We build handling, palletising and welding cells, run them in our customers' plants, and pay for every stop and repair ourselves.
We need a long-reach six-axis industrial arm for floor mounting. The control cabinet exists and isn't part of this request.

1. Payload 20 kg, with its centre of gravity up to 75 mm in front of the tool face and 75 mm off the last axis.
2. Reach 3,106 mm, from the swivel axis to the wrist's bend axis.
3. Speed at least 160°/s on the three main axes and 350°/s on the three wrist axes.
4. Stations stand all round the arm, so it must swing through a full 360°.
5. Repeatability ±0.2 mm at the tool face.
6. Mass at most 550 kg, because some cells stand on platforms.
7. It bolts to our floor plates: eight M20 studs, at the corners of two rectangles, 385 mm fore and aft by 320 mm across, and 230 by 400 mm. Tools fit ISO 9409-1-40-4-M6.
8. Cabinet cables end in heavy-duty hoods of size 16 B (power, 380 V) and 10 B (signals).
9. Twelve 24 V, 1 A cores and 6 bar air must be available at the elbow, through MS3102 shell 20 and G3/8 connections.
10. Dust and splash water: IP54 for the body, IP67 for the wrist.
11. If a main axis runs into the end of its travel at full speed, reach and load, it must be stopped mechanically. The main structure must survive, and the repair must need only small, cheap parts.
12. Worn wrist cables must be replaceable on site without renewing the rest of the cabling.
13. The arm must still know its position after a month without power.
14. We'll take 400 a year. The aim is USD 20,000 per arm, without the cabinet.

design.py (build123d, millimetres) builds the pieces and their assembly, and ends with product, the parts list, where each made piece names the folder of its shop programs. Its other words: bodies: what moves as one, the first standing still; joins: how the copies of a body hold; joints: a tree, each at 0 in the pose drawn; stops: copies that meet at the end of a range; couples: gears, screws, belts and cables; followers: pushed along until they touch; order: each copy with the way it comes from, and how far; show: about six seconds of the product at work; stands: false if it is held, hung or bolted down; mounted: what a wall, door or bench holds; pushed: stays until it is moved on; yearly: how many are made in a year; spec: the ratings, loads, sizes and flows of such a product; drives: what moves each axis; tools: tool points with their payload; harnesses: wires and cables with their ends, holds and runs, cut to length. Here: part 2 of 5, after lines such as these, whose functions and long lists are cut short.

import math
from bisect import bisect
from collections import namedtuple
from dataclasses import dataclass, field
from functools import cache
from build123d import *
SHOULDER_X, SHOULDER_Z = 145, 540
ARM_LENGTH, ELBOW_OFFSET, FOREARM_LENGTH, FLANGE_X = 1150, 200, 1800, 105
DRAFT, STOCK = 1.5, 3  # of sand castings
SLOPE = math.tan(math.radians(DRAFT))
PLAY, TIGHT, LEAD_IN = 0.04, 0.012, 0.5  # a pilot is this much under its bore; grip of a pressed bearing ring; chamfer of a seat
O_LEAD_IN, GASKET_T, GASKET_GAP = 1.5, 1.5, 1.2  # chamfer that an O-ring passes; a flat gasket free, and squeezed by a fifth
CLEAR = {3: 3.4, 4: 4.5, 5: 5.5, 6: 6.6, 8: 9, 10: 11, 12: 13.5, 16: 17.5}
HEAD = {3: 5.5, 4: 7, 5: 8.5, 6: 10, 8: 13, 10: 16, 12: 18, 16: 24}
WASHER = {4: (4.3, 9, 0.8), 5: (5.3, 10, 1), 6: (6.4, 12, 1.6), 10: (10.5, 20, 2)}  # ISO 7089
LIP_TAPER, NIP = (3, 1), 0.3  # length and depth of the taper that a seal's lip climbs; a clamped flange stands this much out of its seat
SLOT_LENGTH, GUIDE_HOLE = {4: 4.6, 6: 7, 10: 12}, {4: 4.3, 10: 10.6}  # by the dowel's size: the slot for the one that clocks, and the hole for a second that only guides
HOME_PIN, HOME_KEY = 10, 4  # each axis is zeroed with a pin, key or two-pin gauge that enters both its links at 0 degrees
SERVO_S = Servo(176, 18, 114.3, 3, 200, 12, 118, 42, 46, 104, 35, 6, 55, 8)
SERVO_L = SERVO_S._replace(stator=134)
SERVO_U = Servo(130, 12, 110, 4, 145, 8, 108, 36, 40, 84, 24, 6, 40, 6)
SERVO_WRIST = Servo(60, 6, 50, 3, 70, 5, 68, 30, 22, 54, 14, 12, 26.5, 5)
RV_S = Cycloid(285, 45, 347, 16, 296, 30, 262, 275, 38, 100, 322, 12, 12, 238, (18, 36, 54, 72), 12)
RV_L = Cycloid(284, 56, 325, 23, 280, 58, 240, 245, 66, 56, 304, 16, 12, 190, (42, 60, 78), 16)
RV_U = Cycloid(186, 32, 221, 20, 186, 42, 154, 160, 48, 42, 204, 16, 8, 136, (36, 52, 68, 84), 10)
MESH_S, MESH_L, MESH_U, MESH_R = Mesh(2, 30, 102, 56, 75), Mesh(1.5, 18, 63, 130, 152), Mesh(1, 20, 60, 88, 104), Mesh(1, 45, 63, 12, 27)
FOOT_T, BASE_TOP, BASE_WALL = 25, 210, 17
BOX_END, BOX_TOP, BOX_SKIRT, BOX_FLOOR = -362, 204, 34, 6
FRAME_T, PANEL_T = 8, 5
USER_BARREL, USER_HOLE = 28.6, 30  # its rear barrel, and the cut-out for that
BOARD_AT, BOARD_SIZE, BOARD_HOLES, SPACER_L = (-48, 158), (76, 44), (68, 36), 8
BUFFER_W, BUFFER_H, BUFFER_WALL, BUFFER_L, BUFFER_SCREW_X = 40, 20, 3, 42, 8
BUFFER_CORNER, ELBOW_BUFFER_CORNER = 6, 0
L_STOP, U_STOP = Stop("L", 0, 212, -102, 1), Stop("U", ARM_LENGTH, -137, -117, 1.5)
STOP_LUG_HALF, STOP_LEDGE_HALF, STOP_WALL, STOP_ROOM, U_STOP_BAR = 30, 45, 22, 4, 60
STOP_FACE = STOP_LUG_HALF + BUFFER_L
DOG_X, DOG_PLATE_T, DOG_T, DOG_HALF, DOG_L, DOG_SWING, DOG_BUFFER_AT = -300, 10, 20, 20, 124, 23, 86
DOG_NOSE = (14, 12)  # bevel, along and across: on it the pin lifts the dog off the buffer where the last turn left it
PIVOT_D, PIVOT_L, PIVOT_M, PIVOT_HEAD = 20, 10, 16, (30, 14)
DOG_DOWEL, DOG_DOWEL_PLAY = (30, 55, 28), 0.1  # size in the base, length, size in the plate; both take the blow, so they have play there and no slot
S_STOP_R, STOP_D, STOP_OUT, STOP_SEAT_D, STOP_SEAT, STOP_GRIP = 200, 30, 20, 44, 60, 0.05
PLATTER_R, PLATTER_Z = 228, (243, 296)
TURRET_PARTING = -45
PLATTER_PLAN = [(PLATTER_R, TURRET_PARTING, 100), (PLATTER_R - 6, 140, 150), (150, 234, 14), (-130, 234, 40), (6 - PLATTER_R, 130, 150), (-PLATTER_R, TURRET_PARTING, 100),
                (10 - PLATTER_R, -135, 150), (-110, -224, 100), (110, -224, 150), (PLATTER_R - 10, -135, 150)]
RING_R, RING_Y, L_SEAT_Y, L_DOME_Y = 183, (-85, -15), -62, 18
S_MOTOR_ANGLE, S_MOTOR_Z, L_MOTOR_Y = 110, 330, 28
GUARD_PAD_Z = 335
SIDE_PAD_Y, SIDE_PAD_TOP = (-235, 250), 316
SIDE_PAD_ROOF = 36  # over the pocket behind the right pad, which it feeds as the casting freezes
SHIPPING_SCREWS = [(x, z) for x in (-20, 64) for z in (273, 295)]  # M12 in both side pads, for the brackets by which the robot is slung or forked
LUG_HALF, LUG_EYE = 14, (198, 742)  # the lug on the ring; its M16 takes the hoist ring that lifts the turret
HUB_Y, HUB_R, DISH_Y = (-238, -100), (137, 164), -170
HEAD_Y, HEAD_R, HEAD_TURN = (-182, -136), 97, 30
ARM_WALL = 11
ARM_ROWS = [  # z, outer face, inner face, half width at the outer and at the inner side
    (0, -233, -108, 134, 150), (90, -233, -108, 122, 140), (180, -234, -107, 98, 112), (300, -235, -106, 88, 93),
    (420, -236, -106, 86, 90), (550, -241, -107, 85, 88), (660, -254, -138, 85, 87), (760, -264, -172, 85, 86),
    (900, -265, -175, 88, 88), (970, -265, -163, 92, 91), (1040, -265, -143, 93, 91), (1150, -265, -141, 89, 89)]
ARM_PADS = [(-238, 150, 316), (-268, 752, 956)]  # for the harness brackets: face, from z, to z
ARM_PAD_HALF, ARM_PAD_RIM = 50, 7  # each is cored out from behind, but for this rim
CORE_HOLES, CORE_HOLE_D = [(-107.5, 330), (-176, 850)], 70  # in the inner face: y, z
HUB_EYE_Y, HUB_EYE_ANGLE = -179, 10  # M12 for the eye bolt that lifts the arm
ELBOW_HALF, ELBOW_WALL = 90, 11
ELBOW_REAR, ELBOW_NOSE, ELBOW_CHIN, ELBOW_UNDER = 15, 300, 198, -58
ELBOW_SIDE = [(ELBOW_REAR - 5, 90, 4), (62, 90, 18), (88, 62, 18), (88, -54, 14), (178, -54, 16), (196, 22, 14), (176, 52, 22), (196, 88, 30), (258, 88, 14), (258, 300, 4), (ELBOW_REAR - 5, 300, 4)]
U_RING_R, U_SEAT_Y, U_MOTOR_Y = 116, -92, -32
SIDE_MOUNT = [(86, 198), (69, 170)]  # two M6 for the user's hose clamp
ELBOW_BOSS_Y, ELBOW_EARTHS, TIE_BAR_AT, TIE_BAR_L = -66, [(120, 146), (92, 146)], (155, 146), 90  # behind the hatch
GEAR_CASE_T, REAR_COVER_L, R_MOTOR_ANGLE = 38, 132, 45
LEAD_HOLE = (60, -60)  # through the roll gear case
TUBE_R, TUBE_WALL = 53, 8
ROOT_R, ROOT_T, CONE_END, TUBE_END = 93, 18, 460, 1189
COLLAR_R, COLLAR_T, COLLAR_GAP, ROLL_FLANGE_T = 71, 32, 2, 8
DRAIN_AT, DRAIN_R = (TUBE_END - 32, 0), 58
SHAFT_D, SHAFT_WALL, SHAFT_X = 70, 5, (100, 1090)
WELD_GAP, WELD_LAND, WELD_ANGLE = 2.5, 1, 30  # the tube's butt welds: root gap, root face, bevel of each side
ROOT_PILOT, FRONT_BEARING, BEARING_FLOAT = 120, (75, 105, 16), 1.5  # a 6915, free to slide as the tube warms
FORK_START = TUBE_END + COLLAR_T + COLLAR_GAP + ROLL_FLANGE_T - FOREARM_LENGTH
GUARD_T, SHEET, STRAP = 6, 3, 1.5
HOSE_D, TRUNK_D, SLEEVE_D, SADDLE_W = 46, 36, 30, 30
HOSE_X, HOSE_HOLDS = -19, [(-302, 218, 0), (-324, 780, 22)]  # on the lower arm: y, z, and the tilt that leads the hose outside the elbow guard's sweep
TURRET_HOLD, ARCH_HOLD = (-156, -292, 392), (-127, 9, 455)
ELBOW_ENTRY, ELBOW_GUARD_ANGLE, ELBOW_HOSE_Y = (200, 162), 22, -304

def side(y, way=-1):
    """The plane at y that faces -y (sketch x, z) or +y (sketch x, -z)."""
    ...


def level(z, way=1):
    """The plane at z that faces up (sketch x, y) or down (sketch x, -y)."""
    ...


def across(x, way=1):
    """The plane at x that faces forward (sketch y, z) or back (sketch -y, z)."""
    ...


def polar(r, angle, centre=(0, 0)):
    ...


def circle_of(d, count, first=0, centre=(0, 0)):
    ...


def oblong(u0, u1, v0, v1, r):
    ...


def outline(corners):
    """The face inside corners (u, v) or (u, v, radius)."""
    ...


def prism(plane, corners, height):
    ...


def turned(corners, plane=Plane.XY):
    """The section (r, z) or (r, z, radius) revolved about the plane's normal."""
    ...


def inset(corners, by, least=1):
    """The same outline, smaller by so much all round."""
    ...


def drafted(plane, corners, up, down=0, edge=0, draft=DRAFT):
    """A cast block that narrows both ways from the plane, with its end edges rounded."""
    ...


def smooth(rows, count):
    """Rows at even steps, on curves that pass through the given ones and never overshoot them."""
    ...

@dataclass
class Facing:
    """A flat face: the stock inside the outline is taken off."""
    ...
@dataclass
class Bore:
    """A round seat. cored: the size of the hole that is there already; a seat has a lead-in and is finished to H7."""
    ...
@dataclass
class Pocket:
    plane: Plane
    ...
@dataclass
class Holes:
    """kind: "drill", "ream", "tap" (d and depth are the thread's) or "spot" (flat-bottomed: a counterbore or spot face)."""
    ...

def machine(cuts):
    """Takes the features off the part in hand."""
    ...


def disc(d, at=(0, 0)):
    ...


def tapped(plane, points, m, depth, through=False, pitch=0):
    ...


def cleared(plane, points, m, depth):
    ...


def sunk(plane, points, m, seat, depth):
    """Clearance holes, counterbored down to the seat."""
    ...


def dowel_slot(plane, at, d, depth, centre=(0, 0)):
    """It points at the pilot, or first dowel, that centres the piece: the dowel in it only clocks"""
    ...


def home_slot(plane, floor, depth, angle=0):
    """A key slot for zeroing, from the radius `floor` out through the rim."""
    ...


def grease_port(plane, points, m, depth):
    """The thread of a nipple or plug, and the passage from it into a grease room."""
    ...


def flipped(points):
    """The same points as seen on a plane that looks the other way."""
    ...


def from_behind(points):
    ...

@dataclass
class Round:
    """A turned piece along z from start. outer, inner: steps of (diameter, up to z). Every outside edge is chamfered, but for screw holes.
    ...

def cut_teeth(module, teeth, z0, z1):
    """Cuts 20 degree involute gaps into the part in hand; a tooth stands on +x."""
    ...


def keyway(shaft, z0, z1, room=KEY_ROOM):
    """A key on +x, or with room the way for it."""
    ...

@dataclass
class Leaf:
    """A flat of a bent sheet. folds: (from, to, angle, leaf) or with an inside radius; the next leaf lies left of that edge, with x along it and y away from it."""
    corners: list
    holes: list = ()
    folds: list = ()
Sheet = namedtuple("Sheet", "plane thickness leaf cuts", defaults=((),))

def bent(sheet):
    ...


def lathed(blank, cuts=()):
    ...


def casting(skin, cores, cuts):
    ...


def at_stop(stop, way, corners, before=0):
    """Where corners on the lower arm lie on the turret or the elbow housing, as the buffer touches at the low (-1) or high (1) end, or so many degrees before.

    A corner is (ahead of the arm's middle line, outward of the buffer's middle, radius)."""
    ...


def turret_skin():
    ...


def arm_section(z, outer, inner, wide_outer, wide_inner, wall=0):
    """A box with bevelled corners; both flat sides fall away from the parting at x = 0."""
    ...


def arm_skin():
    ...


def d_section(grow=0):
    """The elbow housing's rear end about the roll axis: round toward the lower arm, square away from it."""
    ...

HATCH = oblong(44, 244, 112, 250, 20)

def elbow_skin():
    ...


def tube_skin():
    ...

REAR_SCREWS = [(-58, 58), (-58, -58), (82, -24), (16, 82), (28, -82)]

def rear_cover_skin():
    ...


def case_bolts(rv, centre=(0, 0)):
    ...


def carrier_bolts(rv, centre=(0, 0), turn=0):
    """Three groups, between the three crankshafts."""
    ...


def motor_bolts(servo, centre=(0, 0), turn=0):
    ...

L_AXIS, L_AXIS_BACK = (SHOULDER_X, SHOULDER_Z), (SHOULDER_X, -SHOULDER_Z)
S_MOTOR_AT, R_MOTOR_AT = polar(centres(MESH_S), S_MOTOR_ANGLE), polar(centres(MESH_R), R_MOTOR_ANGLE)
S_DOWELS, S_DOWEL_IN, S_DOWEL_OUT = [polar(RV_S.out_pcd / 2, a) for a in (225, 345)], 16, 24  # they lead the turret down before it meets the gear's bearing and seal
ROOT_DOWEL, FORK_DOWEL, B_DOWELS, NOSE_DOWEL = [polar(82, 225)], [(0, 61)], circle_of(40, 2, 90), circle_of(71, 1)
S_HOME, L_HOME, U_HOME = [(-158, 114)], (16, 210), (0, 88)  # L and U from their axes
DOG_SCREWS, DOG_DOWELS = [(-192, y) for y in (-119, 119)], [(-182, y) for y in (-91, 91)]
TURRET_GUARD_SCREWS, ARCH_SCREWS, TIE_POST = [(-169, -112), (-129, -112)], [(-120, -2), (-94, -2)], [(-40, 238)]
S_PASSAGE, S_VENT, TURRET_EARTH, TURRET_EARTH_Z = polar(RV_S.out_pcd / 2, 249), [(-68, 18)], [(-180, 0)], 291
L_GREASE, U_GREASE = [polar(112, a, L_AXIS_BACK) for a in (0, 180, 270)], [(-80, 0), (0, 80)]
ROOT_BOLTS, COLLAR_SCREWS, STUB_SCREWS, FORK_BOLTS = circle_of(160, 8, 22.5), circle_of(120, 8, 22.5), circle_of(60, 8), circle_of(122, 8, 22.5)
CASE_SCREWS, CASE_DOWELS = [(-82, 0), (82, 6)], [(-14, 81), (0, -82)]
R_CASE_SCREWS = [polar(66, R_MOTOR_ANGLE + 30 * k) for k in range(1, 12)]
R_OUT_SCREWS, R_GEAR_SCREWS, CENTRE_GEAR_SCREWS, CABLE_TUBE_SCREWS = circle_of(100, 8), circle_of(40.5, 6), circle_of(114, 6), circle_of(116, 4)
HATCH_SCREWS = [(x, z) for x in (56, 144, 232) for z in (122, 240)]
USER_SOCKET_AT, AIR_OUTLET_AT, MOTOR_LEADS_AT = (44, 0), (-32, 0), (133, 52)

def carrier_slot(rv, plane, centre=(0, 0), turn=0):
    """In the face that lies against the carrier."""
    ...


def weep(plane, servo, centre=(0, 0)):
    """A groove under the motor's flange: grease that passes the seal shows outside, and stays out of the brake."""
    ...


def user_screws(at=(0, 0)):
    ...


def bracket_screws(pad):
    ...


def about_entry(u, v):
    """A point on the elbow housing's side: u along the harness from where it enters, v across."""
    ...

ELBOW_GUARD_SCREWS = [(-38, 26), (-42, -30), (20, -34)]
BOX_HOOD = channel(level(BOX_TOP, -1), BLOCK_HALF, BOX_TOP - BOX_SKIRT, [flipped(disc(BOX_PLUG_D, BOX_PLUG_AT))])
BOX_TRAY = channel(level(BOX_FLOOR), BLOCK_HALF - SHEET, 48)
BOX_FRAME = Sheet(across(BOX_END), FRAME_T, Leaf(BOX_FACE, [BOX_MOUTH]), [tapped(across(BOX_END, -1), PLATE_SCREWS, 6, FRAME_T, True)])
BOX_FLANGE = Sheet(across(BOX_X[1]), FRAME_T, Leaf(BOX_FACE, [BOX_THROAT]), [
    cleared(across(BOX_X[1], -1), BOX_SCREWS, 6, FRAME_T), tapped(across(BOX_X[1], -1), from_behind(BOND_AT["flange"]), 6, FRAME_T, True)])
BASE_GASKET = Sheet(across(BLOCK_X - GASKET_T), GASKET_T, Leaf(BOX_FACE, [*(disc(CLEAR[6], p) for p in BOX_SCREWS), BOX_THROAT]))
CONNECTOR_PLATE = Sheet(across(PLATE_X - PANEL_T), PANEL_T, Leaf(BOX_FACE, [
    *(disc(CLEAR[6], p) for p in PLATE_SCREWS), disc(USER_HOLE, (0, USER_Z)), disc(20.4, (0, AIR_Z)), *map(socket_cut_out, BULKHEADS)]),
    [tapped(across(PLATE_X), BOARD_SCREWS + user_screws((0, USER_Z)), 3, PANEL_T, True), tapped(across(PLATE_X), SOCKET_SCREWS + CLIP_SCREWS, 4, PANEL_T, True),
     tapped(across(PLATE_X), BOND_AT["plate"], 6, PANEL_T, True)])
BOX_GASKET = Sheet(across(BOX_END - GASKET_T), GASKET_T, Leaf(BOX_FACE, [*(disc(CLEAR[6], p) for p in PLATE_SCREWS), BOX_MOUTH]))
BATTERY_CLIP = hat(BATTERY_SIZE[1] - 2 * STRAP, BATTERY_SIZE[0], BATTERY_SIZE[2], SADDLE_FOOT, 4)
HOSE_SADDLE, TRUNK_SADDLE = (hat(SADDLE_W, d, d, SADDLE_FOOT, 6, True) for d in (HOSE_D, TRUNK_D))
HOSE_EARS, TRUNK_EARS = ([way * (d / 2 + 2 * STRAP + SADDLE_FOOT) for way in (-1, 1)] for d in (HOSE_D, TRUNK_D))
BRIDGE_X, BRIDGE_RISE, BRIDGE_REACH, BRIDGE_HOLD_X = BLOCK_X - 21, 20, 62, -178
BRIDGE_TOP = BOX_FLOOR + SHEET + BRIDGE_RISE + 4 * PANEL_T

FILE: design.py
TIE_BRIDGE = Sheet(level(BOX_FLOOR + SHEET), PANEL_T, Leaf(oblong(BRIDGE_X - 36, BRIDGE_X, -20, 20, 0), folds=[
    ((BRIDGE_X, 20), (BRIDGE_X, -20), 90, Leaf(oblong(0, 40, 0, BRIDGE_RISE, 0), folds=[
        ((0, BRIDGE_RISE), (40, BRIDGE_RISE), -90, Leaf([(0, 0), (40, 0), (60, 24, 8), (60, BRIDGE_REACH, 8), (-20, BRIDGE_REACH, 8), (-20, 24, 8)]))]))]),
    [tapped(level(BRIDGE_TOP), [(BRIDGE_HOLD_X, e) for e in TRUNK_EARS], 6, PANEL_T, True)])

# The swivel's stop: the turret's pin swings a dog against one of two buffers, 1.3 degrees past either end of the travel. The buffer lies nearly behind the pin,
# so that the pivot takes a fifth of the blow at most. A horseshoe on the plate backs both buffers, and two dowels take the blow into the base
DOG_Z = BASE_TOP + DOG_PLATE_T


def beside_dog(along, aside):
    """A point on the dog plate, from the pivot of the dog as it touches the left buffer."""
    return polar(aside, DOG_SWING + 90, polar(along, DOG_SWING, (DOG_X, 0)))


def mirrored(half):
    return half + flipped(half)[::-1]


DOG_BACK = DOG_HALF + BUFFER_L
DOG_PLATE = Sheet(level(BASE_TOP), DOG_PLATE_T, Leaf(mirrored([(-180, 45, 60), (-142, 106, 6), (-142, 134, 6), (-230, 134, 24), (-285, 110, 24), (-342, 24, 40)]), [disc(CLEAR[12], p) for p in DOG_SCREWS]), [
    tapped(level(DOG_Z), [(DOG_X, 0)], PIVOT_M, DOG_PLATE_T, True), tapped(level(DOG_Z), mirrored([beside_dog(DOG_BUFFER_AT, DOG_BACK - BUFFER_SCREW_X)]), 5, DOG_PLATE_T, True),
    Holes(level(DOG_Z), DOG_DOWELS, DOG_DOWEL[2], DOG_PLATE_T, "ream", True), Holes(level(DOG_Z), S_HOME, HOME_PIN, DOG_PLATE_T, "ream", True)])
SWIVEL_DOG = Sheet(level(0), DOG_T, Leaf(mirrored([(DOG_L, DOG_HALF - DOG_NOSE[1], 2), (DOG_L - DOG_NOSE[0], DOG_HALF, 2), (-DOG_HALF, DOG_HALF, DOG_HALF)])),
                   [Bore(level(DOG_T), PIVOT_HEAD[0] + 1, DOG_T - PIVOT_L + 0.3, seat=False), Holes(level(PIVOT_L), [(0, 0)], PIVOT_D, PIVOT_L, "ream", True)])
DOG_STOP = Sheet(level(DOG_Z), DOG_T, Leaf(mirrored([(-337, 22, 35), (-282, 106, 19), (-229, 129, 19), (-204, 129, 3), (*beside_dog(130, DOG_BACK), 3), (*beside_dog(54, DOG_BACK), 12), (-323, 18, 21)])))
STOP_PIN = Round(-STOP_SEAT, [(STOP_SEAT_D + STOP_GRIP, 0), (STOP_D, STOP_OUT)])
BUFFER_CUTS = [Holes(level(BUFFER_H), [(BUFFER_SCREW_X, 0)], HEAD[5] + 1, BUFFER_WALL, through=True), cleared(level(BUFFER_WALL), [(BUFFER_SCREW_X, 0)], 5, BUFFER_WALL)]
DOG_PIN = Round(DOG_PLATE_T - DOG_DOWEL[1], [(DOG_DOWEL[0] + STOP_GRIP, -0.5), (DOG_DOWEL[2] - DOG_DOWEL_PLAY, DOG_PLATE_T)])


def make_box_hood():
    return bent(BOX_HOOD)


def make_box_tray():
    return bent(BOX_TRAY)


def make_box_frame():
    return bent(BOX_FRAME)


def make_box_flange():
    return bent(BOX_FLANGE)


def make_tie_bridge():
    return bent(TIE_BRIDGE)


def make_connector_plate():
    return bent(CONNECTOR_PLATE)


def make_base_gasket():
    return bent(BASE_GASKET)


def make_box_gasket():
    return bent(BOX_GASKET)


def make_battery_clip():
    return bent(BATTERY_CLIP)


def make_dog_plate():
    return bent(DOG_PLATE)


def make_swivel_dog():
    return bent(SWIVEL_DOG)


def make_dog_stop():
    return bent(DOG_STOP)


def make_dog_dowel():
    return lathed(DOG_PIN)


def make_stop_pin():
    return lathed(STOP_PIN)


def crush_tube(corner):
    """Lies on z = 0 with its back at x = 0; its screw goes in through the upper wall."""
    with BuildPart() as tube:
        for wall, mode in ((0, Mode.ADD), (BUFFER_WALL, Mode.SUBTRACT)):
            extrude(across(0) * outline(oblong(wall - BUFFER_W / 2, BUFFER_W / 2 - wall, wall, BUFFER_H - wall, max(corner - wall, 0))), BUFFER_L, mode=mode)
        machine(BUFFER_CUTS)
    return tube.part


def make_buffer():
    return crush_tube(BUFFER_CORNER)


def make_elbow_buffer():
    return crush_tube(ELBOW_BUFFER_CORNER)


def make_battery_board():
    with BuildPart() as board:
        with BuildSketch():
            Rectangle(*BOARD_SIZE)
            with GridLocations(*BOARD_HOLES, 2, 2):
                Circle(1.6, mode=Mode.SUBTRACT)
        extrude(amount=1.6)
    return board.part


# ================================================================ Turret
GEAR_BEARING, GEAR_SEAL, L_SEAL, U_SEAL = (80, 100, 10), (75, 95, 8), (50, 68, 8), (38, 55, 7)  # bore, outside, width
CARRIER_Z, CEILING_Z, GEAR_BEARING_Z = BASE_TOP + RV_S.out_l, 275, 276
SEAL_TOP_Z = GEAR_BEARING_Z + GEAR_BEARING[2] + 1 + GEAR_SEAL[2]
BOOT_D, BOOT_L, BOOT_Z, BOOT_BEND, BOOT_TURN, TRUNK_BORE = 64, 16, 338, 105, -5, 54  # a wide boot closes the turret's middle, and touches the harness only beside the arch's saddle
L_FLOOR_Y = L_SEAT_Y + RV_L.pilot_l + 4
PEDESTAL_POCKET = [(58, 318, 10), (188, 318, 10), (212, 334, 10), (212, 378, 8), (184, 371, 60), (110, 368, 60), (58, 390, 8)]


def stop_way(way, sweep=42):
    """The web is milled back all along the way of the arm's lug and buffer, and the anvil is faced."""
    floor, raw, top = L_STOP.seat_y + BUFFER_H + 1 + STOP_ROOM, RING_Y[0] - STOCK - 1, L_STOP.seat_y - 2
    inner, outer = RING_R + 1 - L_STOP.radius, 34
    knee = lambda out: (-(L_STOP.radius + out) * math.tan(math.radians(sweep / 2)), out, L_STOP.radius + out)
    ahead = at_stop(L_STOP, way, [knee(inner), (STOP_FACE, inner, 6.5), (STOP_FACE, outer, 6.5), knee(outer)])
    return [Pocket(side(top), at_stop(L_STOP, way, oblong(STOP_FACE - 16, STOP_FACE, inner, outer, 6.5)), raw - top),
            Pocket(side(raw), ahead + at_stop(L_STOP, way, [(-10, outer, 6.5), (-10, inner, 6.5)], sweep), floor - raw, land=(outer - inner) / 2)]


TURRET_CUTS = [
    Facing(level(PLATTER_Z[0], -1), oblong(-234, 244, -242, 232, 70), land=145, stock=STOCK + 0.5),
    Bore(level(PLATTER_Z[0], -1), RV_S.out, CARRIER_Z - PLATTER_Z[0], cored=200),
    Bore(level(CARRIER_Z, -1), 212, CEILING_Z - CARRIER_Z, cored=56, seat=False),
    Bore(level(CEILING_Z, -1), GEAR_BEARING[1] + PLAY, GEAR_BEARING[2] + 1.5, cored=56),  # a slip fit: the turret is lowered over the bearing
    Bore(level(SEAL_TOP_Z - GEAR_SEAL[2] - 0.5, -1), GEAR_SEAL[1], GEAR_SEAL[2] + 0.5, cored=56),
    Bore(level(SEAL_TOP_Z, -1), 80, 3, cored=56, seat=False),
    Bore(level(SEAL_TOP_Z + 3, -1), BOOT_D, 46, cored=52, lead_in=O_LEAD_IN),
    tapped(level(CARRIER_Z, -1), flipped(carrier_bolts(RV_S)), RV_S.out_screw, 25),
    dowel_slot(level(CARRIER_Z, -1), flipped(S_DOWELS)[0], 10, S_DOWEL_OUT + 2),
    Holes(level(CARRIER_Z, -1), flipped(S_DOWELS)[1:], GUIDE_HOLE[10], S_DOWEL_OUT + 2),
    Holes(level(268, -1), flipped(S_HOME), HOME_PIN, 26, "ream", True),
    Bore(level(PLATTER_Z[0], -1), STOP_SEAT_D, STOP_SEAT, (S_STOP_R, 0)),
    Pocket(level(S_MOTOR_Z + 14), [(-152, S_MOTOR_AT[1] - 89, 9), (S_MOTOR_AT[0] + 89, S_MOTOR_AT[1] - 89, 17), (S_MOTOR_AT[0] + 89, 232, 9), (-152, 232, 9)], 14),
    *(Pocket(level(S_MOTOR_Z + 14), corners, 14) for corners in (oblong(-152, -56, -20, 60, 9), oblong(24, 76, 96, 232, 9))),
    Bore(level(S_MOTOR_Z), SERVO_S.pilot, SERVO_S.pilot_l + 1, S_MOTOR_AT),
    Bore(level(S_MOTOR_Z - 4), 70, MESH_S.end - 2, S_MOTOR_AT, seat=False),
    tapped(level(S_MOTOR_Z), motor_bolts(SERVO_S, S_MOTOR_AT), SERVO_S.screw, 20),
    tapped(level(S_MOTOR_Z), ARCH_SCREWS, 6, 12),
    *grease_port(level(S_MOTOR_Z), S_VENT, 10, S_MOTOR_Z - CEILING_Z),
    Holes(level(TURRET_EARTH_Z + 5), TURRET_EARTH, 30, 5, "spot"),
    tapped(level(TURRET_EARTH_Z), TURRET_EARTH, 6, 12),
    Pocket(level(GUARD_PAD_Z + 8), oblong(-196, -108, -142, -93, 9), 8),
    tapped(level(GUARD_PAD_Z), TURRET_GUARD_SCREWS, 8, 16),
    Holes(level(310), TIE_POST, 16, 6, "spot"),
    tapped(level(304), TIE_POST, 6, 12),
    Pocket(side(RING_Y[0] - 5), disc(2 * RING_R + 10, L_AXIS), 5, land=52),
    *stop_way(-1), *stop_way(1),
    Bore(side(RING_Y[0]), RV_L.flange + 2, L_SEAT_Y - RING_Y[0], L_AXIS, cored=RV_L.pilot - 10, seat=False),
    Bore(side(L_SEAT_Y), RV_L.pilot, L_FLOOR_Y - L_SEAT_Y - 2, L_AXIS, cored=RV_L.pilot - 22, lead_in=O_LEAD_IN),
    tapped(side(L_SEAT_Y), case_bolts(RV_L, L_AXIS), RV_L.screw, 25),
    Holes(side(TURRET_PARTING - LUG_HALF), [(SHOULDER_X + L_HOME[0], SHOULDER_Z + L_HOME[1])], HOME_PIN, 2 * LUG_HALF, "ream", True),
    tapped(side(TURRET_PARTING - LUG_HALF), [LUG_EYE], 16, 2 * LUG_HALF, True),
    Pocket(side(L_MOTOR_Y + 20, 1), oblong(SHOULDER_X - 94, SHOULDER_X + 94, -SHOULDER_Z - 94, -SHOULDER_Z + 94, 12), 20),
    Bore(side(L_MOTOR_Y, 1), SERVO_L.pilot, 4, L_AXIS_BACK),
    Bore(side(L_MOTOR_Y - 4, 1), L_SEAL[1], L_SEAL[2] + 4, L_AXIS_BACK),
    Bore(side(L_MOTOR_Y - 16, 1), 56, L_MOTOR_Y - L_FLOOR_Y - 14, L_AXIS_BACK, seat=False),
    weep(side(L_MOTOR_Y, 1), SERVO_L, L_AXIS_BACK),
    tapped(side(L_MOTOR_Y, 1), motor_bolts(SERVO_L, L_AXIS_BACK), SERVO_L.screw, 20)]
SIDE_PAD_CUTS = [
    Facing(side(SIDE_PAD_Y[0]), oblong(-96, 100, 252, 316, 4), stock=STOCK), tapped(side(SIDE_PAD_Y[0]), SHIPPING_SCREWS, 12, 18),
    Facing(side(SIDE_PAD_Y[1], 1), flipped(oblong(-96, 166, 256, 312, 4)), stock=STOCK), tapped(side(SIDE_PAD_Y[1], 1), flipped(SHIPPING_SCREWS), 12, 18)]
# The grease of S goes down through the carrier to the reducer's floor, rises through it into the gear room, and leaves by the ceiling
PAD_TOP = Plane((0, TURRET_PARTING, SIDE_PAD_TOP), x_dir=(1, 0, 0), z_dir=(0, -SLOPE, 1))  # as cast, with its draft
S_INLET = grease_port(PAD_TOP, [tuple(PAD_TOP.to_local_coords(Vector(*S_PASSAGE, CARRIER_Z)))[:2]], 10, SIDE_PAD_TOP - CARRIER_Z)
L_PORTS = tapped(side(L_DOME_Y, 1), L_GREASE, 10, L_DOME_Y - L_FLOOR_Y, True, 1)
HOLD_DOWN = Holes(level(315), [(-184, 50), (116, 186), (184, 92), (-30, -180)], 8, 76, through=True)  # for machining, outside the grease room


@cache
def turret_cores():
    """The hollows of the platter, of reducer L and of the pedestal"""
    with BuildPart() as gear:
        add(prism(level(200), inset(PLATTER_PLAN, 14, 10), 70))
        add(prism(level(200), oblong(-72, 76, -202, -150, 12), SIDE_PAD_TOP - SIDE_PAD_ROOF - 200))
        add(prism(level(200), oblong(76, 138, 122, 216, 12), 97))
        add([prism(level(222), boss, 90) for boss in (disc(296), disc(96, S_MOTOR_AT), oblong(120, S_STOP_R + 30, -48, 48, 8), oblong(-40, 84, -230, -204, 8))], mode=Mode.SUBTRACT)
        add(prism(side(-30), [(-56, 346, 8), (36, 346, 8), (36, 384, 8), (-16, 442, 8), (-60, 448, 8), (-56, 400, 40)], 42))
        add(prism(level(258), disc(62, S_MOTOR_AT), 92))
        add(turned([(0, 210), (102, 210), (102, CEILING_Z - STOCK, 4), (28, CEILING_Z - STOCK, 3), (28, 350), (0, 350)]))
    pedestal = drafted(side(60), PEDESTAL_POCKET, 132, edge=4)
    reducer = turned([(0, -130), (137, -130), (139, RING_Y[0] - STOCK), (137, L_FLOOR_Y, 5), (0, L_FLOOR_Y)], side(0, 1).shift_origin((SHOULDER_X, 0, SHOULDER_Z)))
    return gear.part, reducer, pedestal


def make_turret():
    return casting(turret_skin(), turret_cores(), [*TURRET_CUTS, *SIDE_PAD_CUTS, *S_INLET, L_PORTS, HOLD_DOWN])


# Swivel gearing, z from the base's top
GEAR_Z = (46, 62)
CENTRE_GEAR = Round(43, [(74 - PLAY, GEAR_Z[0]), (MESH_S.module * (MESH_S.wheel + 2), GEAR_Z[1]), (85, 66), (GEAR_BEARING[0] + TIGHT, 76), (GEAR_SEAL[0], 86)], [(66, 86)], tapers={86: LIP_TAPER})
CENTRE_GEAR_CUTS = sunk(level(GEAR_Z[1]), CENTRE_GEAR_SCREWS, 6, 6, 16)
# The tube turns with the turret; an O-ring between them, squeezed by a fifth, is the inner seal of the grease room
TUBE_RING, TUBE_RING_Z, TUBE_GROOVE, TUBE_TOP = (60, 2), 98, (60.8, 2.8), 108  # bore and cord; the groove's diameter and width
CABLE_TUBE = Round(-56, [(130, -50), (RV_S.bore - PLAY, -46), (BOOT_D - 0.2, TUBE_TOP)], [(TRUNK_BORE, TUBE_TOP)], {TUBE_TOP: LIP_TAPER}, {-56: (9, 5), TUBE_TOP: (6, 2)},
                   [(TUBE_GROOVE[0], TUBE_RING_Z - TUBE_GROOVE[1] / 2, TUBE_RING_Z + TUBE_GROOVE[1] / 2)])
CABLE_TUBE_CUTS = [cleared(level(-56, -1), CABLE_TUBE_SCREWS, 6, 6)]


def make_centre_gear():
    with BuildPart() as gear:
        add(CENTRE_GEAR.solid())
        cut_teeth(MESH_S.module, MESH_S.wheel, *GEAR_Z)
        machine(CENTRE_GEAR_CUTS)
    return gear.part


def make_cable_tube():
    return lathed(CABLE_TUBE, CABLE_TUBE_CUTS)


# Input pinions, z from the motor's face: keyed, and drawn on to the shaft's shoulder by one screw
def tip_d(mesh):
    return mesh.module * (mesh.pinion + 2)


SWIVEL_PINION = Round(SERVO_S.shoulder, [(52, MESH_S.start), (tip_d(MESH_S), MESH_S.end)], [(SERVO_S.shaft, 58), (9, 66), (20, MESH_S.end)])
SHOULDER_PINION = Round(SERVO_L.shoulder, [(L_SEAL[0], 68), (23, MESH_L.start), (tip_d(MESH_L), MESH_L.end)], [(SERVO_L.shaft, 58), (9, MESH_L.end)])
ELBOW_PINION = Round(SERVO_U.shoulder, [(U_SEAL[0], 52), (16.5, MESH_U.start), (tip_d(MESH_U), MESH_U.end)], [(SERVO_U.shaft, 43), (6.6, MESH_U.end)])
ROLL_PINION = Round(MESH_R.start, [(tip_d(MESH_R), MESH_R.end)], [(SERVO_WRIST.shaft, MESH_R.end)])


def pinion_keyway(blank):
    """A blind keyway stops short of the bore's floor, which leaves room for the chips."""
    (bore, depth), *beyond = blank.inner
    return bore, blank.start, depth - 8 * bool(beyond)


def pinion(blank, mesh):
    with BuildPart() as piece:
        add(blank.solid())
        cut_teeth(mesh.module, mesh.pinion, mesh.start, mesh.end)
        add(keyway(*pinion_keyway(blank)), mode=Mode.SUBTRACT)
    return piece.part


def make_swivel_pinion():
    return pinion(SWIVEL_PINION, MESH_S)


def make_shoulder_pinion():
    return pinion(SHOULDER_PINION, MESH_L)


def make_elbow_pinion():
    return pinion(ELBOW_PINION, MESH_U)


def make_roll_pinion():
    return pinion(ROLL_PINION, MESH_R)


# What holds the harness on the turret
GUARD_WALL_Y = TURRET_HOLD[1] - HOSE_D / 2
GUARD_FOLD_Y = GUARD_WALL_Y + GUARD_T
TURRET_GUARD = Sheet(level(GUARD_PAD_Z), GUARD_T, Leaf(
    [(-112, -97, 6), (-200, -97, 6), (-290, -130, 20), (-296, -235, 20), (-198, -280, 10), (-198, GUARD_FOLD_Y), (-112, GUARD_FOLD_Y)], [disc(CLEAR[8], p) for p in TURRET_GUARD_SCREWS],
    [((-112, GUARD_FOLD_Y), (-198, GUARD_FOLD_Y), 90, Leaf([(0, 0), (86, 0), (86, 26, 10), (66, 90, 8), (18, 90, 8), (0, 56, 10)]))]),
    [tapped(side(GUARD_WALL_Y - GUARD_T), [(TURRET_HOLD[0], TURRET_HOLD[2] + e) for e in HOSE_EARS], 6, GUARD_T, True)])
ARCH_WALL_Y = ARCH_HOLD[1] + TRUNK_D / 2
ARCH_FOLD_Y = ARCH_WALL_Y - GUARD_T
ARCH_POST = Sheet(level(S_MOTOR_Z), GUARD_T, Leaf(
    [(-134, -16, 4), (-80, -16, 4), (-80, ARCH_FOLD_Y), (-134, ARCH_FOLD_Y)], [disc(CLEAR[6], p) for p in ARCH_SCREWS],
    [((-134, ARCH_FOLD_Y), (-80, ARCH_FOLD_Y), 90, Leaf([(0, 0), (54, 0), (54, 24, 10), (25, 70, 10), (25, 158, 6), (-10, 158, 6), (-10, 70, 10), (0, 34, 10)]))]),
    [tapped(side(ARCH_WALL_Y), [(ARCH_HOLD[0], ARCH_HOLD[2] + e) for e in TRUNK_EARS], 6, GUARD_T, True)])


def make_turret_guard():
    return bent(TURRET_GUARD)


def make_arch_post():
    return bent(ARCH_POST)


def make_hose_saddle():
    return bent(HOSE_SADDLE)


def make_trunk_saddle():
    return bent(TRUNK_SADDLE)


# ================================================================ Lower arm
L_OUT_Y, U_OUT_Y = L_SEAT_Y - RV_L.out_l, U_SEAT_Y - RV_U.out_l
U_AXIS, U_AXIS_BACK = (0, ARM_LENGTH), (0, -ARM_LENGTH)
HEAD_BOLTS = carrier_bolts(RV_U, U_AXIS, HEAD_TURN)
ARM_EARTH = [(-8, 276)]  # its screw bonds the lower bracket and the casting


def buffer_seats(stop):
    """The lug's top, and a ledge with its back wall at each end."""
    raw, z, wide = side(stop.seat_y + BUFFER_H + 2 + STOCK, 1), -stop.axis_z - stop.radius, BUFFER_W / 2 + 9
    return [Pocket(raw, oblong(-STOP_LUG_HALF - 6, STOP_LUG_HALF + 6, z - wide, z + wide, 4.5), STOCK + 1),
            *(Pocket(raw, oblong(*sorted((way * STOP_LUG_HALF, way * (STOP_LEDGE_HALF + 3))), z - wide, z + wide, 4.5), BUFFER_H + 2 + STOCK) for way in (-1, 1))]


def buffer_places(stop):
    return [side(stop.seat_y, 1).location * Pos(0, -stop.axis_z - stop.radius) * Rot(0, 0, turn) * Pos(STOP_LUG_HALF, 0) for turn in (0, 180)]

ARM_CUTS = [
    Pocket(side(HUB_Y[1] + 5.5, 1), disc(2 * HUB_R[1] + 4), 5.5, land=28),
    Bore(side(HUB_Y[1], 1), RV_L.nose + 6, 22, cored=RV_L.out - 12, seat=False),
    Bore(side(HUB_Y[1] - 22, 1), RV_L.out, HUB_Y[1] - 22 - L_OUT_Y, cored=150),
    Pocket(side(HEAD_Y[1] + 4.5, 1), disc(2 * HEAD_R + 4, U_AXIS_BACK), 4.5, land=50),
    Bore(side(HEAD_Y[1], 1), RV_U.out, HEAD_Y[1] - U_OUT_Y, U_AXIS_BACK, cored=96),
    carrier_slot(RV_L, side(L_OUT_Y, 1)),
    carrier_slot(RV_U, side(U_OUT_Y, 1), U_AXIS_BACK, HEAD_TURN),
    *(Bore(side(DISH_Y - 2), HEAD[16] + 2, 12, p, seat=False) for p in carrier_bolts(RV_L)),
    *(Bore(side(HEAD_Y[0] - 4), HEAD[10] + 2, 15, p, seat=False) for p in HEAD_BOLTS),
    *buffer_seats(L_STOP), *buffer_seats(U_STOP),
    *(Pocket(side(face - 5), oblong(-54, 54, z0 - 4, z1 + 4, 6), 5) for face, z0, z1 in ARM_PADS)]
ARM_PORTS = [tapped(side(y), at, 10, floor - 8 - y, True, 1) for y, at, floor in ((DISH_Y, circle_of(110, 2), L_OUT_Y), (HEAD_Y[0], [U_AXIS], U_OUT_Y))]  # the grease leaves here
ARM_HOLES = [
    *ARM_PORTS,
    cleared(side(DISH_Y + 10), carrier_bolts(RV_L), RV_L.out_screw, L_OUT_Y - DISH_Y - 10),
    cleared(side(HEAD_Y[0] + 11), HEAD_BOLTS, RV_U.out_screw, U_OUT_Y - HEAD_Y[0] - 11),
    Holes(side(L_STOP.seat_y + BUFFER_H + 1, 1), flipped([L_HOME]), HOME_PIN, 14, "ream", run_out=0),
    *(tapped(side(stop.seat_y, 1), circle_of(2 * (STOP_LUG_HALF + BUFFER_SCREW_X), 2, 0, (0, -stop.axis_z - stop.radius)), 5, 11) for stop in (L_STOP, U_STOP)),
    Holes(side(HEAD_Y[1], 1), flipped([(U_HOME[0], ARM_LENGTH + U_HOME[1])]), HOME_PIN / 2, 50, "ream", True),
    tapped(Plane(Rot(0, -HUB_EYE_ANGLE, 0) * across(HUB_R[1] - 4).location), [(HUB_EYE_Y, 0)], 12, 24),
    tapped(side(ARM_PADS[0][0]), ARM_EARTH, 6, ARM_WALL + 1, True),
    *(tapped(side(pad[0]), bracket_screws(pad), 6, ARM_WALL + 1, True) for pad in ARM_PADS)]


@cache
def arm_cores():
    """The hollow with its two prints, the dish round the shoulder's bolts, the scoop round the elbow's, and the rooms of both reducers."""
    head, scoop_r = side(0, 1).shift_origin((0, 0, ARM_LENGTH)), (82, 113)
    scoop = turned([(0, -300), (scoop_r[1], -300), (scoop_r[0], HEAD_Y[0], 4), (0, HEAD_Y[0])], head)
    scoop_wall = turned([(0, -300), (scoop_r[1] + ARM_WALL, -300), (scoop_r[0] + ARM_WALL, HEAD_Y[0]), (scoop_r[0] + ARM_WALL, -100), (0, -100)], head)
    with BuildPart() as hollow:
        add(Solid.make_loft([arm_section(*row, wall=ARM_WALL) for row in smooth(ARM_ROWS, 24) if 90 < row[0] < 1110]))
        step = [(-300, 945), (-229, 1045), (HEAD_Y[0] + 10, 1069), (-100, 1069), (-100, 1200), (-300, 1200)]
        hub = [(0, -260), (136, -260), (132, -142, 4), (152, -134, 4), (152, -90), (0, -90)]
        add([turned(hub, side(0, 1)), prism(across(-150), step, 300), scoop_wall], mode=Mode.SUBTRACT)
        for face, z0, z1 in ARM_PADS:  # the hollow follows each pad, so that the wall stays even
            add(drafted(side(face + 3 * ARM_WALL), inset(oblong(-ARM_PAD_HALF, ARM_PAD_HALF, z0, z1, 20), ARM_PAD_RIM), 2 * ARM_WALL, edge=6))
        inside = ARM_ROWS[2][2] - STOP_WALL  # the wall behind the lug of L is thick from side to side, and runs out into the shank
        add(prism(across(-150), [(-100, 100), (inside, 100), (inside, L_STOP.radius + 26, 40), (-108, L_STOP.radius + 90), (-100, L_STOP.radius + 90)], 300), mode=Mode.SUBTRACT)
        add([turned([(0, -205), (CORE_HOLE_D / 2, -205), (CORE_HOLE_D / 2, -64), (0, -58)], side(0, 1).shift_origin((0, 0, z))) for _, z in CORE_HOLES])
    dish = turned([(0, HUB_Y[0] - 40), (125, HUB_Y[0] - 40), (125, HUB_Y[0]), (120, DISH_Y, 6), (0, DISH_Y)], side(0, 1))
    shoulder = turned([(0, L_OUT_Y - 8), (80, L_OUT_Y - 8, 5), (80, L_OUT_Y + STOCK), (119, L_OUT_Y + STOCK), (119, HUB_Y[1] - 19), (140, HUB_Y[1] - 19), (140, -50), (0, -50)], side(0, 1))
    elbow = turned([(0, U_OUT_Y - 8), (52, U_OUT_Y - 8, 5), (52, -100), (0, -100)], head)
    return hollow.part, dish, scoop, shoulder, elbow


def make_lower_arm():
    return casting(arm_skin(), arm_cores(), ARM_CUTS + ARM_HOLES)


def arm_bracket(pad, hold, below, above, earth=()):
    """A plate on the arm's pad, with a wall behind the hose that reaches from `below` to `above` the saddle."""
    (face, z0, z1), (y, z, tilt), edge = pad, hold, HOSE_X - HOSE_D / 2 + GUARD_T
    reach, long = face - y + 34, above - below
    wall = Leaf([(0, 0), (long, 0), (long, reach, 6), (0, reach, 6)])
    plate = Leaf([(edge, min(z0, z + below)), (52, min(z0, z + below), 5), (52, z1, 5), (edge, z1)], [disc(CLEAR[6], p) for p in (*bracket_screws(pad), *earth)], [((edge, z + below), (edge, z + above), 90, wall)])
    return Sheet(side(face), GUARD_T, plate, [tapped(across(edge - GUARD_T), [polar(e, tilt, (y, z)) for e in HOSE_EARS], 6, GUARD_T, True)])


LOWER_BRACKET, UPPER_BRACKET = arm_bracket(ARM_PADS[0], HOSE_HOLDS[0], -76, 40, ARM_EARTH), arm_bracket(ARM_PADS[1], HOSE_HOLDS[1], -40, 32)


def make_lower_bracket():
    return bent(LOWER_BRACKET)


def make_upper_bracket():
    return bent(UPPER_BRACKET)


# ================================================================ Elbow housing and roll drive
REAR_FACE, NOSE_FACE = across(ELBOW_REAR, -1).shift_origin((ELBOW_REAR, 0, ELBOW_OFFSET)), across(ELBOW_NOSE).shift_origin((ELBOW_NOSE, 0, ELBOW_OFFSET))
U_FLOOR_Y, ROOT_SPIGOT = U_SEAT_Y + RV_U.pilot_l + 7, 6
ENTRY_D, LEAD_HOLE_D = 40, 25
LEADS_FACE = Plane((*MOTOR_LEADS_AT, ELBOW_UNDER + MOTOR_LEADS_AT[1] * SLOPE), x_dir=(1, 0, 0), z_dir=(0, SLOPE, -1))  # as cast, with its draft


ELBOW_CUTS = [
    Pocket(side(U_SEAT_Y - STOCK), disc(2 * U_RING_R + 10), STOCK, land=36),
    Pocket(side(U_SEAT_Y - STOCK), oblong(42, 170, 120, 222, 7), STOCK),
    Pocket(side(U_SEAT_Y - STOCK), [(165, 88, 7), (262, 88, 7), (262, 222, 7), (153, 222, 7), (153, 118, 7)], STOCK),
    Bore(side(U_SEAT_Y), RV_U.pilot, RV_U.pilot_l + 2, cored=RV_U.pilot - 14, lead_in=O_LEAD_IN),
    tapped(side(U_SEAT_Y), case_bolts(RV_U), RV_U.screw, 22),
    tapped(side(U_SEAT_Y), SIDE_MOUNT, 6, 10),
    Bore(side(U_SEAT_Y), ENTRY_D, 16, ELBOW_ENTRY, seat=False),
    Facing(side(-U_SEAT_Y, 1), flipped(inset(HATCH, -8)), land=50, stock=STOCK),
    tapped(side(-U_SEAT_Y, 1), flipped(HATCH_SCREWS), 5, 10),
    Pocket(side(U_MOTOR_Y + STOCK, 1), oblong(-68, 68, -68, 68, 11), STOCK),
    Bore(side(U_MOTOR_Y, 1), SERVO_U.pilot, 5),
    Bore(side(U_MOTOR_Y - 5, 1), U_SEAL[1], U_SEAL[2] + 3),
    Bore(side(U_MOTOR_Y - 15, 1), 44, U_MOTOR_Y - U_FLOOR_Y - 13, seat=False),
    weep(side(U_MOTOR_Y, 1), SERVO_U),
    tapped(side(U_MOTOR_Y, 1), motor_bolts(SERVO_U), SERVO_U.screw, 16),
    Pocket(REAR_FACE.offset(6), from_behind(d_section(2)), 6, land=24),
    tapped(REAR_FACE, from_behind(REAR_SCREWS + CASE_SCREWS), 6, 16),
    Holes(REAR_FACE, from_behind(CASE_DOWELS), 6, 8, "ream"),
    Facing(NOSE_FACE, disc(2 * ROOT_R + 6), land=50),
    Bore(NOSE_FACE, ROOT_PILOT, ROOT_SPIGOT + 2, cored=108),
    tapped(NOSE_FACE, ROOT_BOLTS, 10, 23),
    Holes(NOSE_FACE, ROOT_DOWEL, 6, 8, "ream"),
    Pocket(across(ELBOW_CHIN + 6), oblong(-74, 86, -38, 36, 11), 6),
    tapped(across(ELBOW_CHIN), [AIR_OUTLET_AT], 20, 22, True, 1.5),
    Bore(across(ELBOW_CHIN), USER_HOLE, 26, USER_SOCKET_AT, seat=False),
    tapped(across(ELBOW_CHIN), user_screws(USER_SOCKET_AT), 3, 8),
    Pocket(level(ELBOW_OFFSET + ELBOW_HALF + 15), oblong(96, 168, -34, 48, 11), 5),
    tapped(level(ELBOW_OFFSET + ELBOW_HALF + 10), [(132, -10), (132, 24)], 8, 12)]
U_PORTS = tapped(side(U_MOTOR_Y + STOCK, 1), U_GREASE, 10, U_MOTOR_Y + STOCK - U_FLOOR_Y, True, 1)
ELBOW_HOLES = [
    U_PORTS,
    tapped(side(U_SEAT_Y), [about_entry(*p) for p in ELBOW_GUARD_SCREWS], 6, 16, True),
    tapped(side(ELBOW_BOSS_Y, 1), flipped([*ELBOW_EARTHS, TIE_BAR_AT]), 6, 12),
    Holes(LEADS_FACE.offset(0.5), [(0, 0)], LEAD_HOLE_D, 19, through=True)]


@cache
def elbow_cores():
    """Room for the roll drive and the harness, open at the rear, the nose and the hatch, and room for reducer U"""
    half = ELBOW_HALF - ELBOW_WALL
    top = ELBOW_OFFSET + half
    with BuildPart() as core:
        add(prism(side(half + 5), inset(ELBOW_SIDE, ELBOW_WALL + 1, 4), 2 * half + 10))
        add(prism(across(ELBOW_REAR + 24), [(-half, -90), (half, -90), (half, top, 16), (-half, top, half)], 400), mode=Mode.INTERSECT)
        add([prism(side(U_MOTOR_Y), disc(2 * U_RING_R), 70), prism(side(STOP_WALL - ELBOW_HALF), oblong(80, 200, 20, 112, 20), 30)], mode=Mode.SUBTRACT)
        add(prism(REAR_FACE.offset(-40), from_behind(d_section(-16)), 90))
        add(prism(NOSE_FACE.offset(-70), disc(110), 120))
        add(prism(side(130), inset(HATCH, 20, 10), 62))
        add([prism(side(90), disc(16, p), 18) for p in HATCH_SCREWS], mode=Mode.SUBTRACT)
        add([prism(side(ELBOW_BOSS_Y), disc(20, p), 20) for p in (*ELBOW_EARTHS, TIE_BAR_AT)], mode=Mode.SUBTRACT)
        add([prism(side(5 - half), disc(16, p), 12) for p in SIDE_MOUNT], mode=Mode.SUBTRACT)
    return core.part, turned([(0, U_SEAT_Y - 45), (90, U_SEAT_Y - 45), (90, U_FLOOR_Y, 4), (0, U_FLOOR_Y)], side(0, 1))


def make_elbow_housing():
    return casting(elbow_skin(), elbow_cores(), ELBOW_CUTS + ELBOW_HOLES)


HATCH_GASKET = Sheet(side(GASKET_T - U_SEAT_Y), GASKET_T, Leaf(HATCH, [*(disc(CLEAR[5], p) for p in HATCH_SCREWS), inset(HATCH, 20, 10)]))
HATCH_COVER = Sheet(side(GASKET_GAP + SHEET - U_SEAT_Y), SHEET, Leaf(HATCH, [disc(CLEAR[5], p) for p in HATCH_SCREWS]))

# The guard stands out from the housing, in front of the harness, and reaches back to carry its saddle
GUARD_PLANE = Plane((ELBOW_ENTRY[0], U_SEAT_Y, ELBOW_ENTRY[1]), x_dir=(polar(1, ELBOW_GUARD_ANGLE)[0], 0, polar(1, ELBOW_GUARD_ANGLE)[1]), z_dir=(0, -1, 0))
GUARD_OUT, GUARD_HALF, GUARD_HOLD = U_SEAT_Y - ELBOW_HOSE_Y + HOSE_D / 2, 45, -84
GUARD_BEND = 10
GUARD_RISE = GUARD_OUT - GUARD_T - 2 * GUARD_BEND
ELBOW_GUARD = Sheet(GUARD_PLANE, GUARD_T, Leaf(
    [(-54, -GUARD_HALF - 14), (36, -GUARD_HALF - 14), (36, GUARD_HALF), (-54, GUARD_HALF, 8)], [disc(ENTRY_D + 8), *(disc(CLEAR[6], p) for p in ELBOW_GUARD_SCREWS)],
    [((36, GUARD_HALF), (36, -GUARD_HALF), 90, Leaf(
        [(0, 0), (2 * GUARD_HALF, 0), (2 * GUARD_HALF + 30, 20, 8), (2 * GUARD_HALF + 30, 54, 8), (72, 74, 10), (72, GUARD_RISE), (10, GUARD_RISE), (10, 74, 10), (0, 54, 10)], folds=[
            ((10, GUARD_RISE), (72, GUARD_RISE), 90, Leaf([(0, 0), (62, 0), (62, 50, 20), (80, 96, 10), (80, 140, 6), (-10, 140, 6), (-10, 96, 10), (0, 50, 20)]), GUARD_BEND)]), GUARD_BEND),
     ((36, -GUARD_HALF - 14), (-54, -GUARD_HALF - 14), 90, Leaf([(0, 0), (90, 0), (90, 16, 6), (34, 54, 10), (0, 54, 6)]), GUARD_BEND)]),
    [tapped(GUARD_PLANE.offset(GUARD_OUT + GUARD_T), [(GUARD_HOLD, e) for e in HOSE_EARS], 6, GUARD_T, True)])


def make_hatch_gasket():
    return bent(HATCH_GASKET)


def make_hatch_cover():
    return bent(HATCH_COVER)


def make_elbow_guard():
    return bent(ELBOW_GUARD)


# Along the roll axis z is the elbow housing's x
CASE_BACK, R_UNIT_X, R_UNIT_D, R_OUT_X, GUIDE_D = ELBOW_REAR - GEAR_CASE_T, ELBOW_REAR - 4, 142, 61, 32
GUIDE_SEAL = (30, 47, 7)  # it turns with the shaft on the guide tube, and shuts the grease room against the leads
GEAR_CASE_CUTS = [
    Bore(level(ELBOW_REAR), R_UNIT_D, ELBOW_REAR - R_UNIT_X),
    Bore(level(R_UNIT_X), 68, 25, seat=False),
    Bore(level(R_UNIT_X - 25), GUIDE_D, 10),
    tapped(level(R_UNIT_X), R_CASE_SCREWS, 5, 10),
    cleared(level(ELBOW_REAR), REAR_SCREWS + CASE_SCREWS, 6, GEAR_CASE_T),
    Holes(level(ELBOW_REAR), CASE_DOWELS[:1], 6, 9, "ream"),
    dowel_slot(level(ELBOW_REAR), CASE_DOWELS[1], 6, 9, CASE_DOWELS[0]),
    Bore(level(ELBOW_REAR), LEAD_HOLE_D, GEAR_CASE_T + 1, LEAD_HOLE, seat=False),
    Bore(level(CASE_BACK, -1), SERVO_WRIST.pilot, 32, flipped([R_MOTOR_AT])[0]),
    tapped(level(CASE_BACK, -1), flipped(motor_bolts(SERVO_WRIST, R_MOTOR_AT, R_MOTOR_ANGLE)), 5, 12),
    Holes(level(CASE_BACK, -1), flipped(CASE_SCREWS), 11, 7, "spot")]
R_INLET = grease_port(across(ELBOW_HALF), [(R_MOTOR_AT[1], -2)], 10, 30)  # on to the pinion
R_OUTLET = grease_port(side(-ELBOW_HALF), [(8, -6)], 10, 60)  # from the far side of the gear
R_GEAR_X = (-9, 3)
ROLL_GEAR = Round(R_GEAR_X[0], [(MESH_R.module * (MESH_R.wheel + 2), R_GEAR_X[1])], [(34, -1), (45, R_GEAR_X[1])])
ROLL_GEAR_CUTS = [cleared(level(R_GEAR_X[0], -1), R_GEAR_SCREWS, 3, 8)]
GUIDE_END = R_OUT_X + 9
GUIDE_TUBE = Round(CASE_BACK - 3, [(40, CASE_BACK), (GUIDE_D + 0.05, R_UNIT_X - 25), (GUIDE_SEAL[0], GUIDE_END)], [(LEAD_HOLE_D, GUIDE_END)], tapers={GUIDE_END: LIP_TAPER})
REAR_COVER_CUTS = [Facing(level(0), d_section(4), land=30, stock=6), cleared(level(0), REAR_SCREWS, 6, 10), Holes(level(-10, -1), flipped(REAR_SCREWS), 12, 2, "spot")]


def make_roll_gear_case():
    with BuildPart() as case:
        extrude(level(CASE_BACK) * outline(d_section()), GEAR_CASE_T)
        machine(GEAR_CASE_CUTS + R_INLET + R_OUTLET)
    return case.part


def make_roll_gear():
    with BuildPart() as gear:
        add(ROLL_GEAR.solid())
        cut_teeth(MESH_R.module, MESH_R.wheel, *R_GEAR_X)
        machine(ROLL_GEAR_CUTS)
    return gear.part


def make_guide_tube():
    return lathed(GUIDE_TUBE)


@cache
def rear_cover_room():
    with BuildPart() as room:
        add(drafted(level(3, -1), d_section(-6.5), REAR_COVER_L - 2, edge=9))
        add([turned([(0, -4), (13, -4), (17, REAR_COVER_L), (0, REAR_COVER_L)], level(0, -1)).moved(Pos(*p)) for p in REAR_SCREWS], mode=Mode.SUBTRACT)
    return room.part


def make_rear_cover():
    return casting(rear_cover_skin(), [rear_cover_room()], REAR_COVER_CUTS)


# ================================================================ Forearm
TIP_X = TUBE_END + 4
FRONT_BEARING_X = TIP_X + BEARING_FLOAT
STUB_END = FRONT_BEARING_X + FRONT_BEARING[2] + NIP  # the roll flange bears on the stub alone; the bearing's inner ring is held by its press fit
COLLAR_END, ROLL_SEAL = TUBE_END + COLLAR_T, (80, 100, 7)
FORK_X = FOREARM_LENGTH + FORK_START
# Both ends are turned to a spigot, for the elbow housing and for the collar: (r, x) from the axis outward
ROOT_SPIGOT_R, TIP_SPIGOT_R = (pilot / 2 - 0.05 for pilot in (ROOT_PILOT, FRONT_BEARING[1]))
TUBE_ROOT = [(40, ELBOW_NOSE - ROOT_SPIGOT), (ROOT_SPIGOT_R - LEAD_IN, ELBOW_NOSE - ROOT_SPIGOT), (ROOT_SPIGOT_R, ELBOW_NOSE - ROOT_SPIGOT + LEAD_IN), (ROOT_SPIGOT_R, ELBOW_NOSE), (ROOT_R + 2, ELBOW_NOSE)]
TUBE_TIP = [(40, TIP_X), (TIP_SPIGOT_R - LEAD_IN, TIP_X), (TIP_SPIGOT_R, TIP_X - LEAD_IN), (TIP_SPIGOT_R, TUBE_END), (COLLAR_R, TUBE_END)]
DRAIN_SEAT = Pocket(level(-DRAIN_R - STOCK, -1), oblong(DRAIN_AT[0] - 12, DRAIN_AT[0] + 12, -12, 12, 4.5), STOCK)
BOLT_SEATS = [Pocket(Plane(Rot(a, 0, 0) * Pos(0, 0, ROOT_R)), oblong(ELBOW_NOSE + ROOT_T, ELBOW_NOSE + ROOT_T + 14, y - 14, y + 14, 4.5), ROOT_R - z + WASHER[10][1] / 2 + 0.3) for a in (45, 135, 225, 315) for y, z in ROOT_BOLTS[1:3]]
TUBE_HOLES = [
    cleared(across(ELBOW_NOSE, -1), ROOT_BOLTS, 10, ROOT_T),
    Holes(across(ELBOW_NOSE, -1), from_behind(ROOT_DOWEL), 6, ROOT_T + 5, "ream", through=True),
    tapped(across(TUBE_END), COLLAR_SCREWS, 5, 11),
    tapped(level(-DRAIN_R, -1), [DRAIN_AT], 10, DRAIN_R - TUBE_R + TUBE_WALL + 1, True, 1)]


@cache
def tube_core():
    bore = TUBE_R - TUBE_WALL
    return turned([(0, 220), (55, 222), (55, 345, 40), (bore, 425, 100), (bore, TUBE_END - 14), (48, TUBE_END - 6), (48, TUBE_END + 70), (0, TUBE_END + 72)], across(0))


def make_forearm_tube():
    with BuildPart() as tube:
        add(tube_skin())
        add(tube_core(), mode=Mode.SUBTRACT)
        for line, beyond in ((TUBE_ROOT, ELBOW_NOSE - 30), (TUBE_TIP, TUBE_END + 30)):
            add(turned([*line, (line[-1][0], beyond), (line[0][0], beyond)], across(0)), mode=Mode.SUBTRACT)
        machine([*BOLT_SEATS, DRAIN_SEAT, *TUBE_HOLES])
    return tube.part


# The roll shaft is a tube with two turned ends welded on, whose seats and faces are ground in line afterwards; the reducer's crossed roller carries one, a ball bearing the other
# Each joint is a 60 degree V. The spigot backs its root, and a step that melts into the root run holds the gap open, so that the whole wall is fused (FAT 71).
# As R turns, the front weld sees a range of 24 MPa at rest and 33 at the rated torque of U, under the 41 that it bears for good
SHAFT_BORE, SHAFT_SPIGOT, GUIDE_SEAL_X = SHAFT_D - 2 * SHAFT_WALL, 20, R_OUT_X - 3 + GUIDE_SEAL[2]
WELD_ROOT_D, WELD_X = SHAFT_BORE + 2 * WELD_LAND, (SHAFT_X[0] - WELD_GAP, SHAFT_X[1] + WELD_GAP)
WELD_BEVEL, END_BEVEL = ((round(deep * math.tan(math.radians(WELD_ANGLE)), 1), deep) for deep in (SHAFT_WALL - WELD_LAND, SHAFT_WALL - WELD_LAND - 0.4))
ROLL_TUBE = Round(SHAFT_X[0], [(SHAFT_D, SHAFT_X[1])], [(SHAFT_BORE, SHAFT_X[1])], dict.fromkeys(SHAFT_X, WELD_BEVEL), dict.fromkeys(SHAFT_X, (0.1, 0.1)))
SHAFT_FLANGE = Round(R_OUT_X - 3, [(60 - PLAY, R_OUT_X), (112, R_OUT_X + 10), (SHAFT_D, WELD_X[0]), (WELD_ROOT_D, SHAFT_X[0]), (SHAFT_BORE - 0.2, SHAFT_X[0] + SHAFT_SPIGOT)],
                     [(GUIDE_SEAL[1], GUIDE_SEAL_X), (44, SHAFT_X[0] + SHAFT_SPIGOT)], {WELD_X[0]: END_BEVEL})
SHAFT_FLANGE_CUTS = [cleared(level(R_OUT_X, -1), R_OUT_SCREWS, 5, 10)]
STUB_STEP = SHAFT_X[1] + 60
SHAFT_STUB = Round(SHAFT_X[1] - SHAFT_SPIGOT, [(SHAFT_BORE - 0.2, SHAFT_X[1]), (WELD_ROOT_D, WELD_X[1]), (SHAFT_D, FRONT_BEARING_X - 18.5), (82, FRONT_BEARING_X), (FRONT_BEARING[0] + TIGHT, STUB_END)],
                   [(52, STUB_STEP), (44, STUB_END)], {WELD_X[1]: END_BEVEL}, {STUB_STEP: (8, 3.5)})
SHAFT_STUB_CUTS = [tapped(level(STUB_END), STUB_SCREWS, 6, 16)]
COLLAR = Round(TUBE_END, [(2 * COLLAR_R, COLLAR_END)], [(FRONT_BEARING[1], STUB_END + BEARING_FLOAT), (96, COLLAR_END - ROLL_SEAL[2]), (ROLL_SEAL[1], COLLAR_END)])
COLLAR_CUTS = [*sunk(level(COLLAR_END), COLLAR_SCREWS, 5, 11, COLLAR_T), home_slot(level(COLLAR_END), COLLAR_R - 5, 8, 90)]
ROLL_FLANGE = Round(STUB_END - 5, [(44 - PLAY, STUB_END), (ROLL_SEAL[0], COLLAR_END + COLLAR_GAP), (2 * COLLAR_R, FORK_X), (80 - PLAY, FORK_X + 3)], [(LEAD_HOLE_D, FORK_X + 3)])
ROLL_FLANGE_CUTS = [*sunk(level(FORK_X + 3), STUB_SCREWS, 6, 6, FORK_X + 3 - STUB_END), tapped(level(FORK_X), FORK_BOLTS, 6, ROLL_FLANGE_T, True), Holes(level(FORK_X), FORK_DOWEL, 4, 5, "ream"),
                    home_slot(level(FORK_X), COLLAR_R - 5, ROLL_FLANGE_T + 0.5, 90)]


def make_roll_tube():
    return lathed(ROLL_TUBE)


def make_shaft_flange():
    return lathed(SHAFT_FLANGE, SHAFT_FLANGE_CUTS)


def make_shaft_stub():
    return lathed(SHAFT_STUB, SHAFT_STUB_CUTS)


def make_collar():
    return lathed(COLLAR, COLLAR_CUTS)
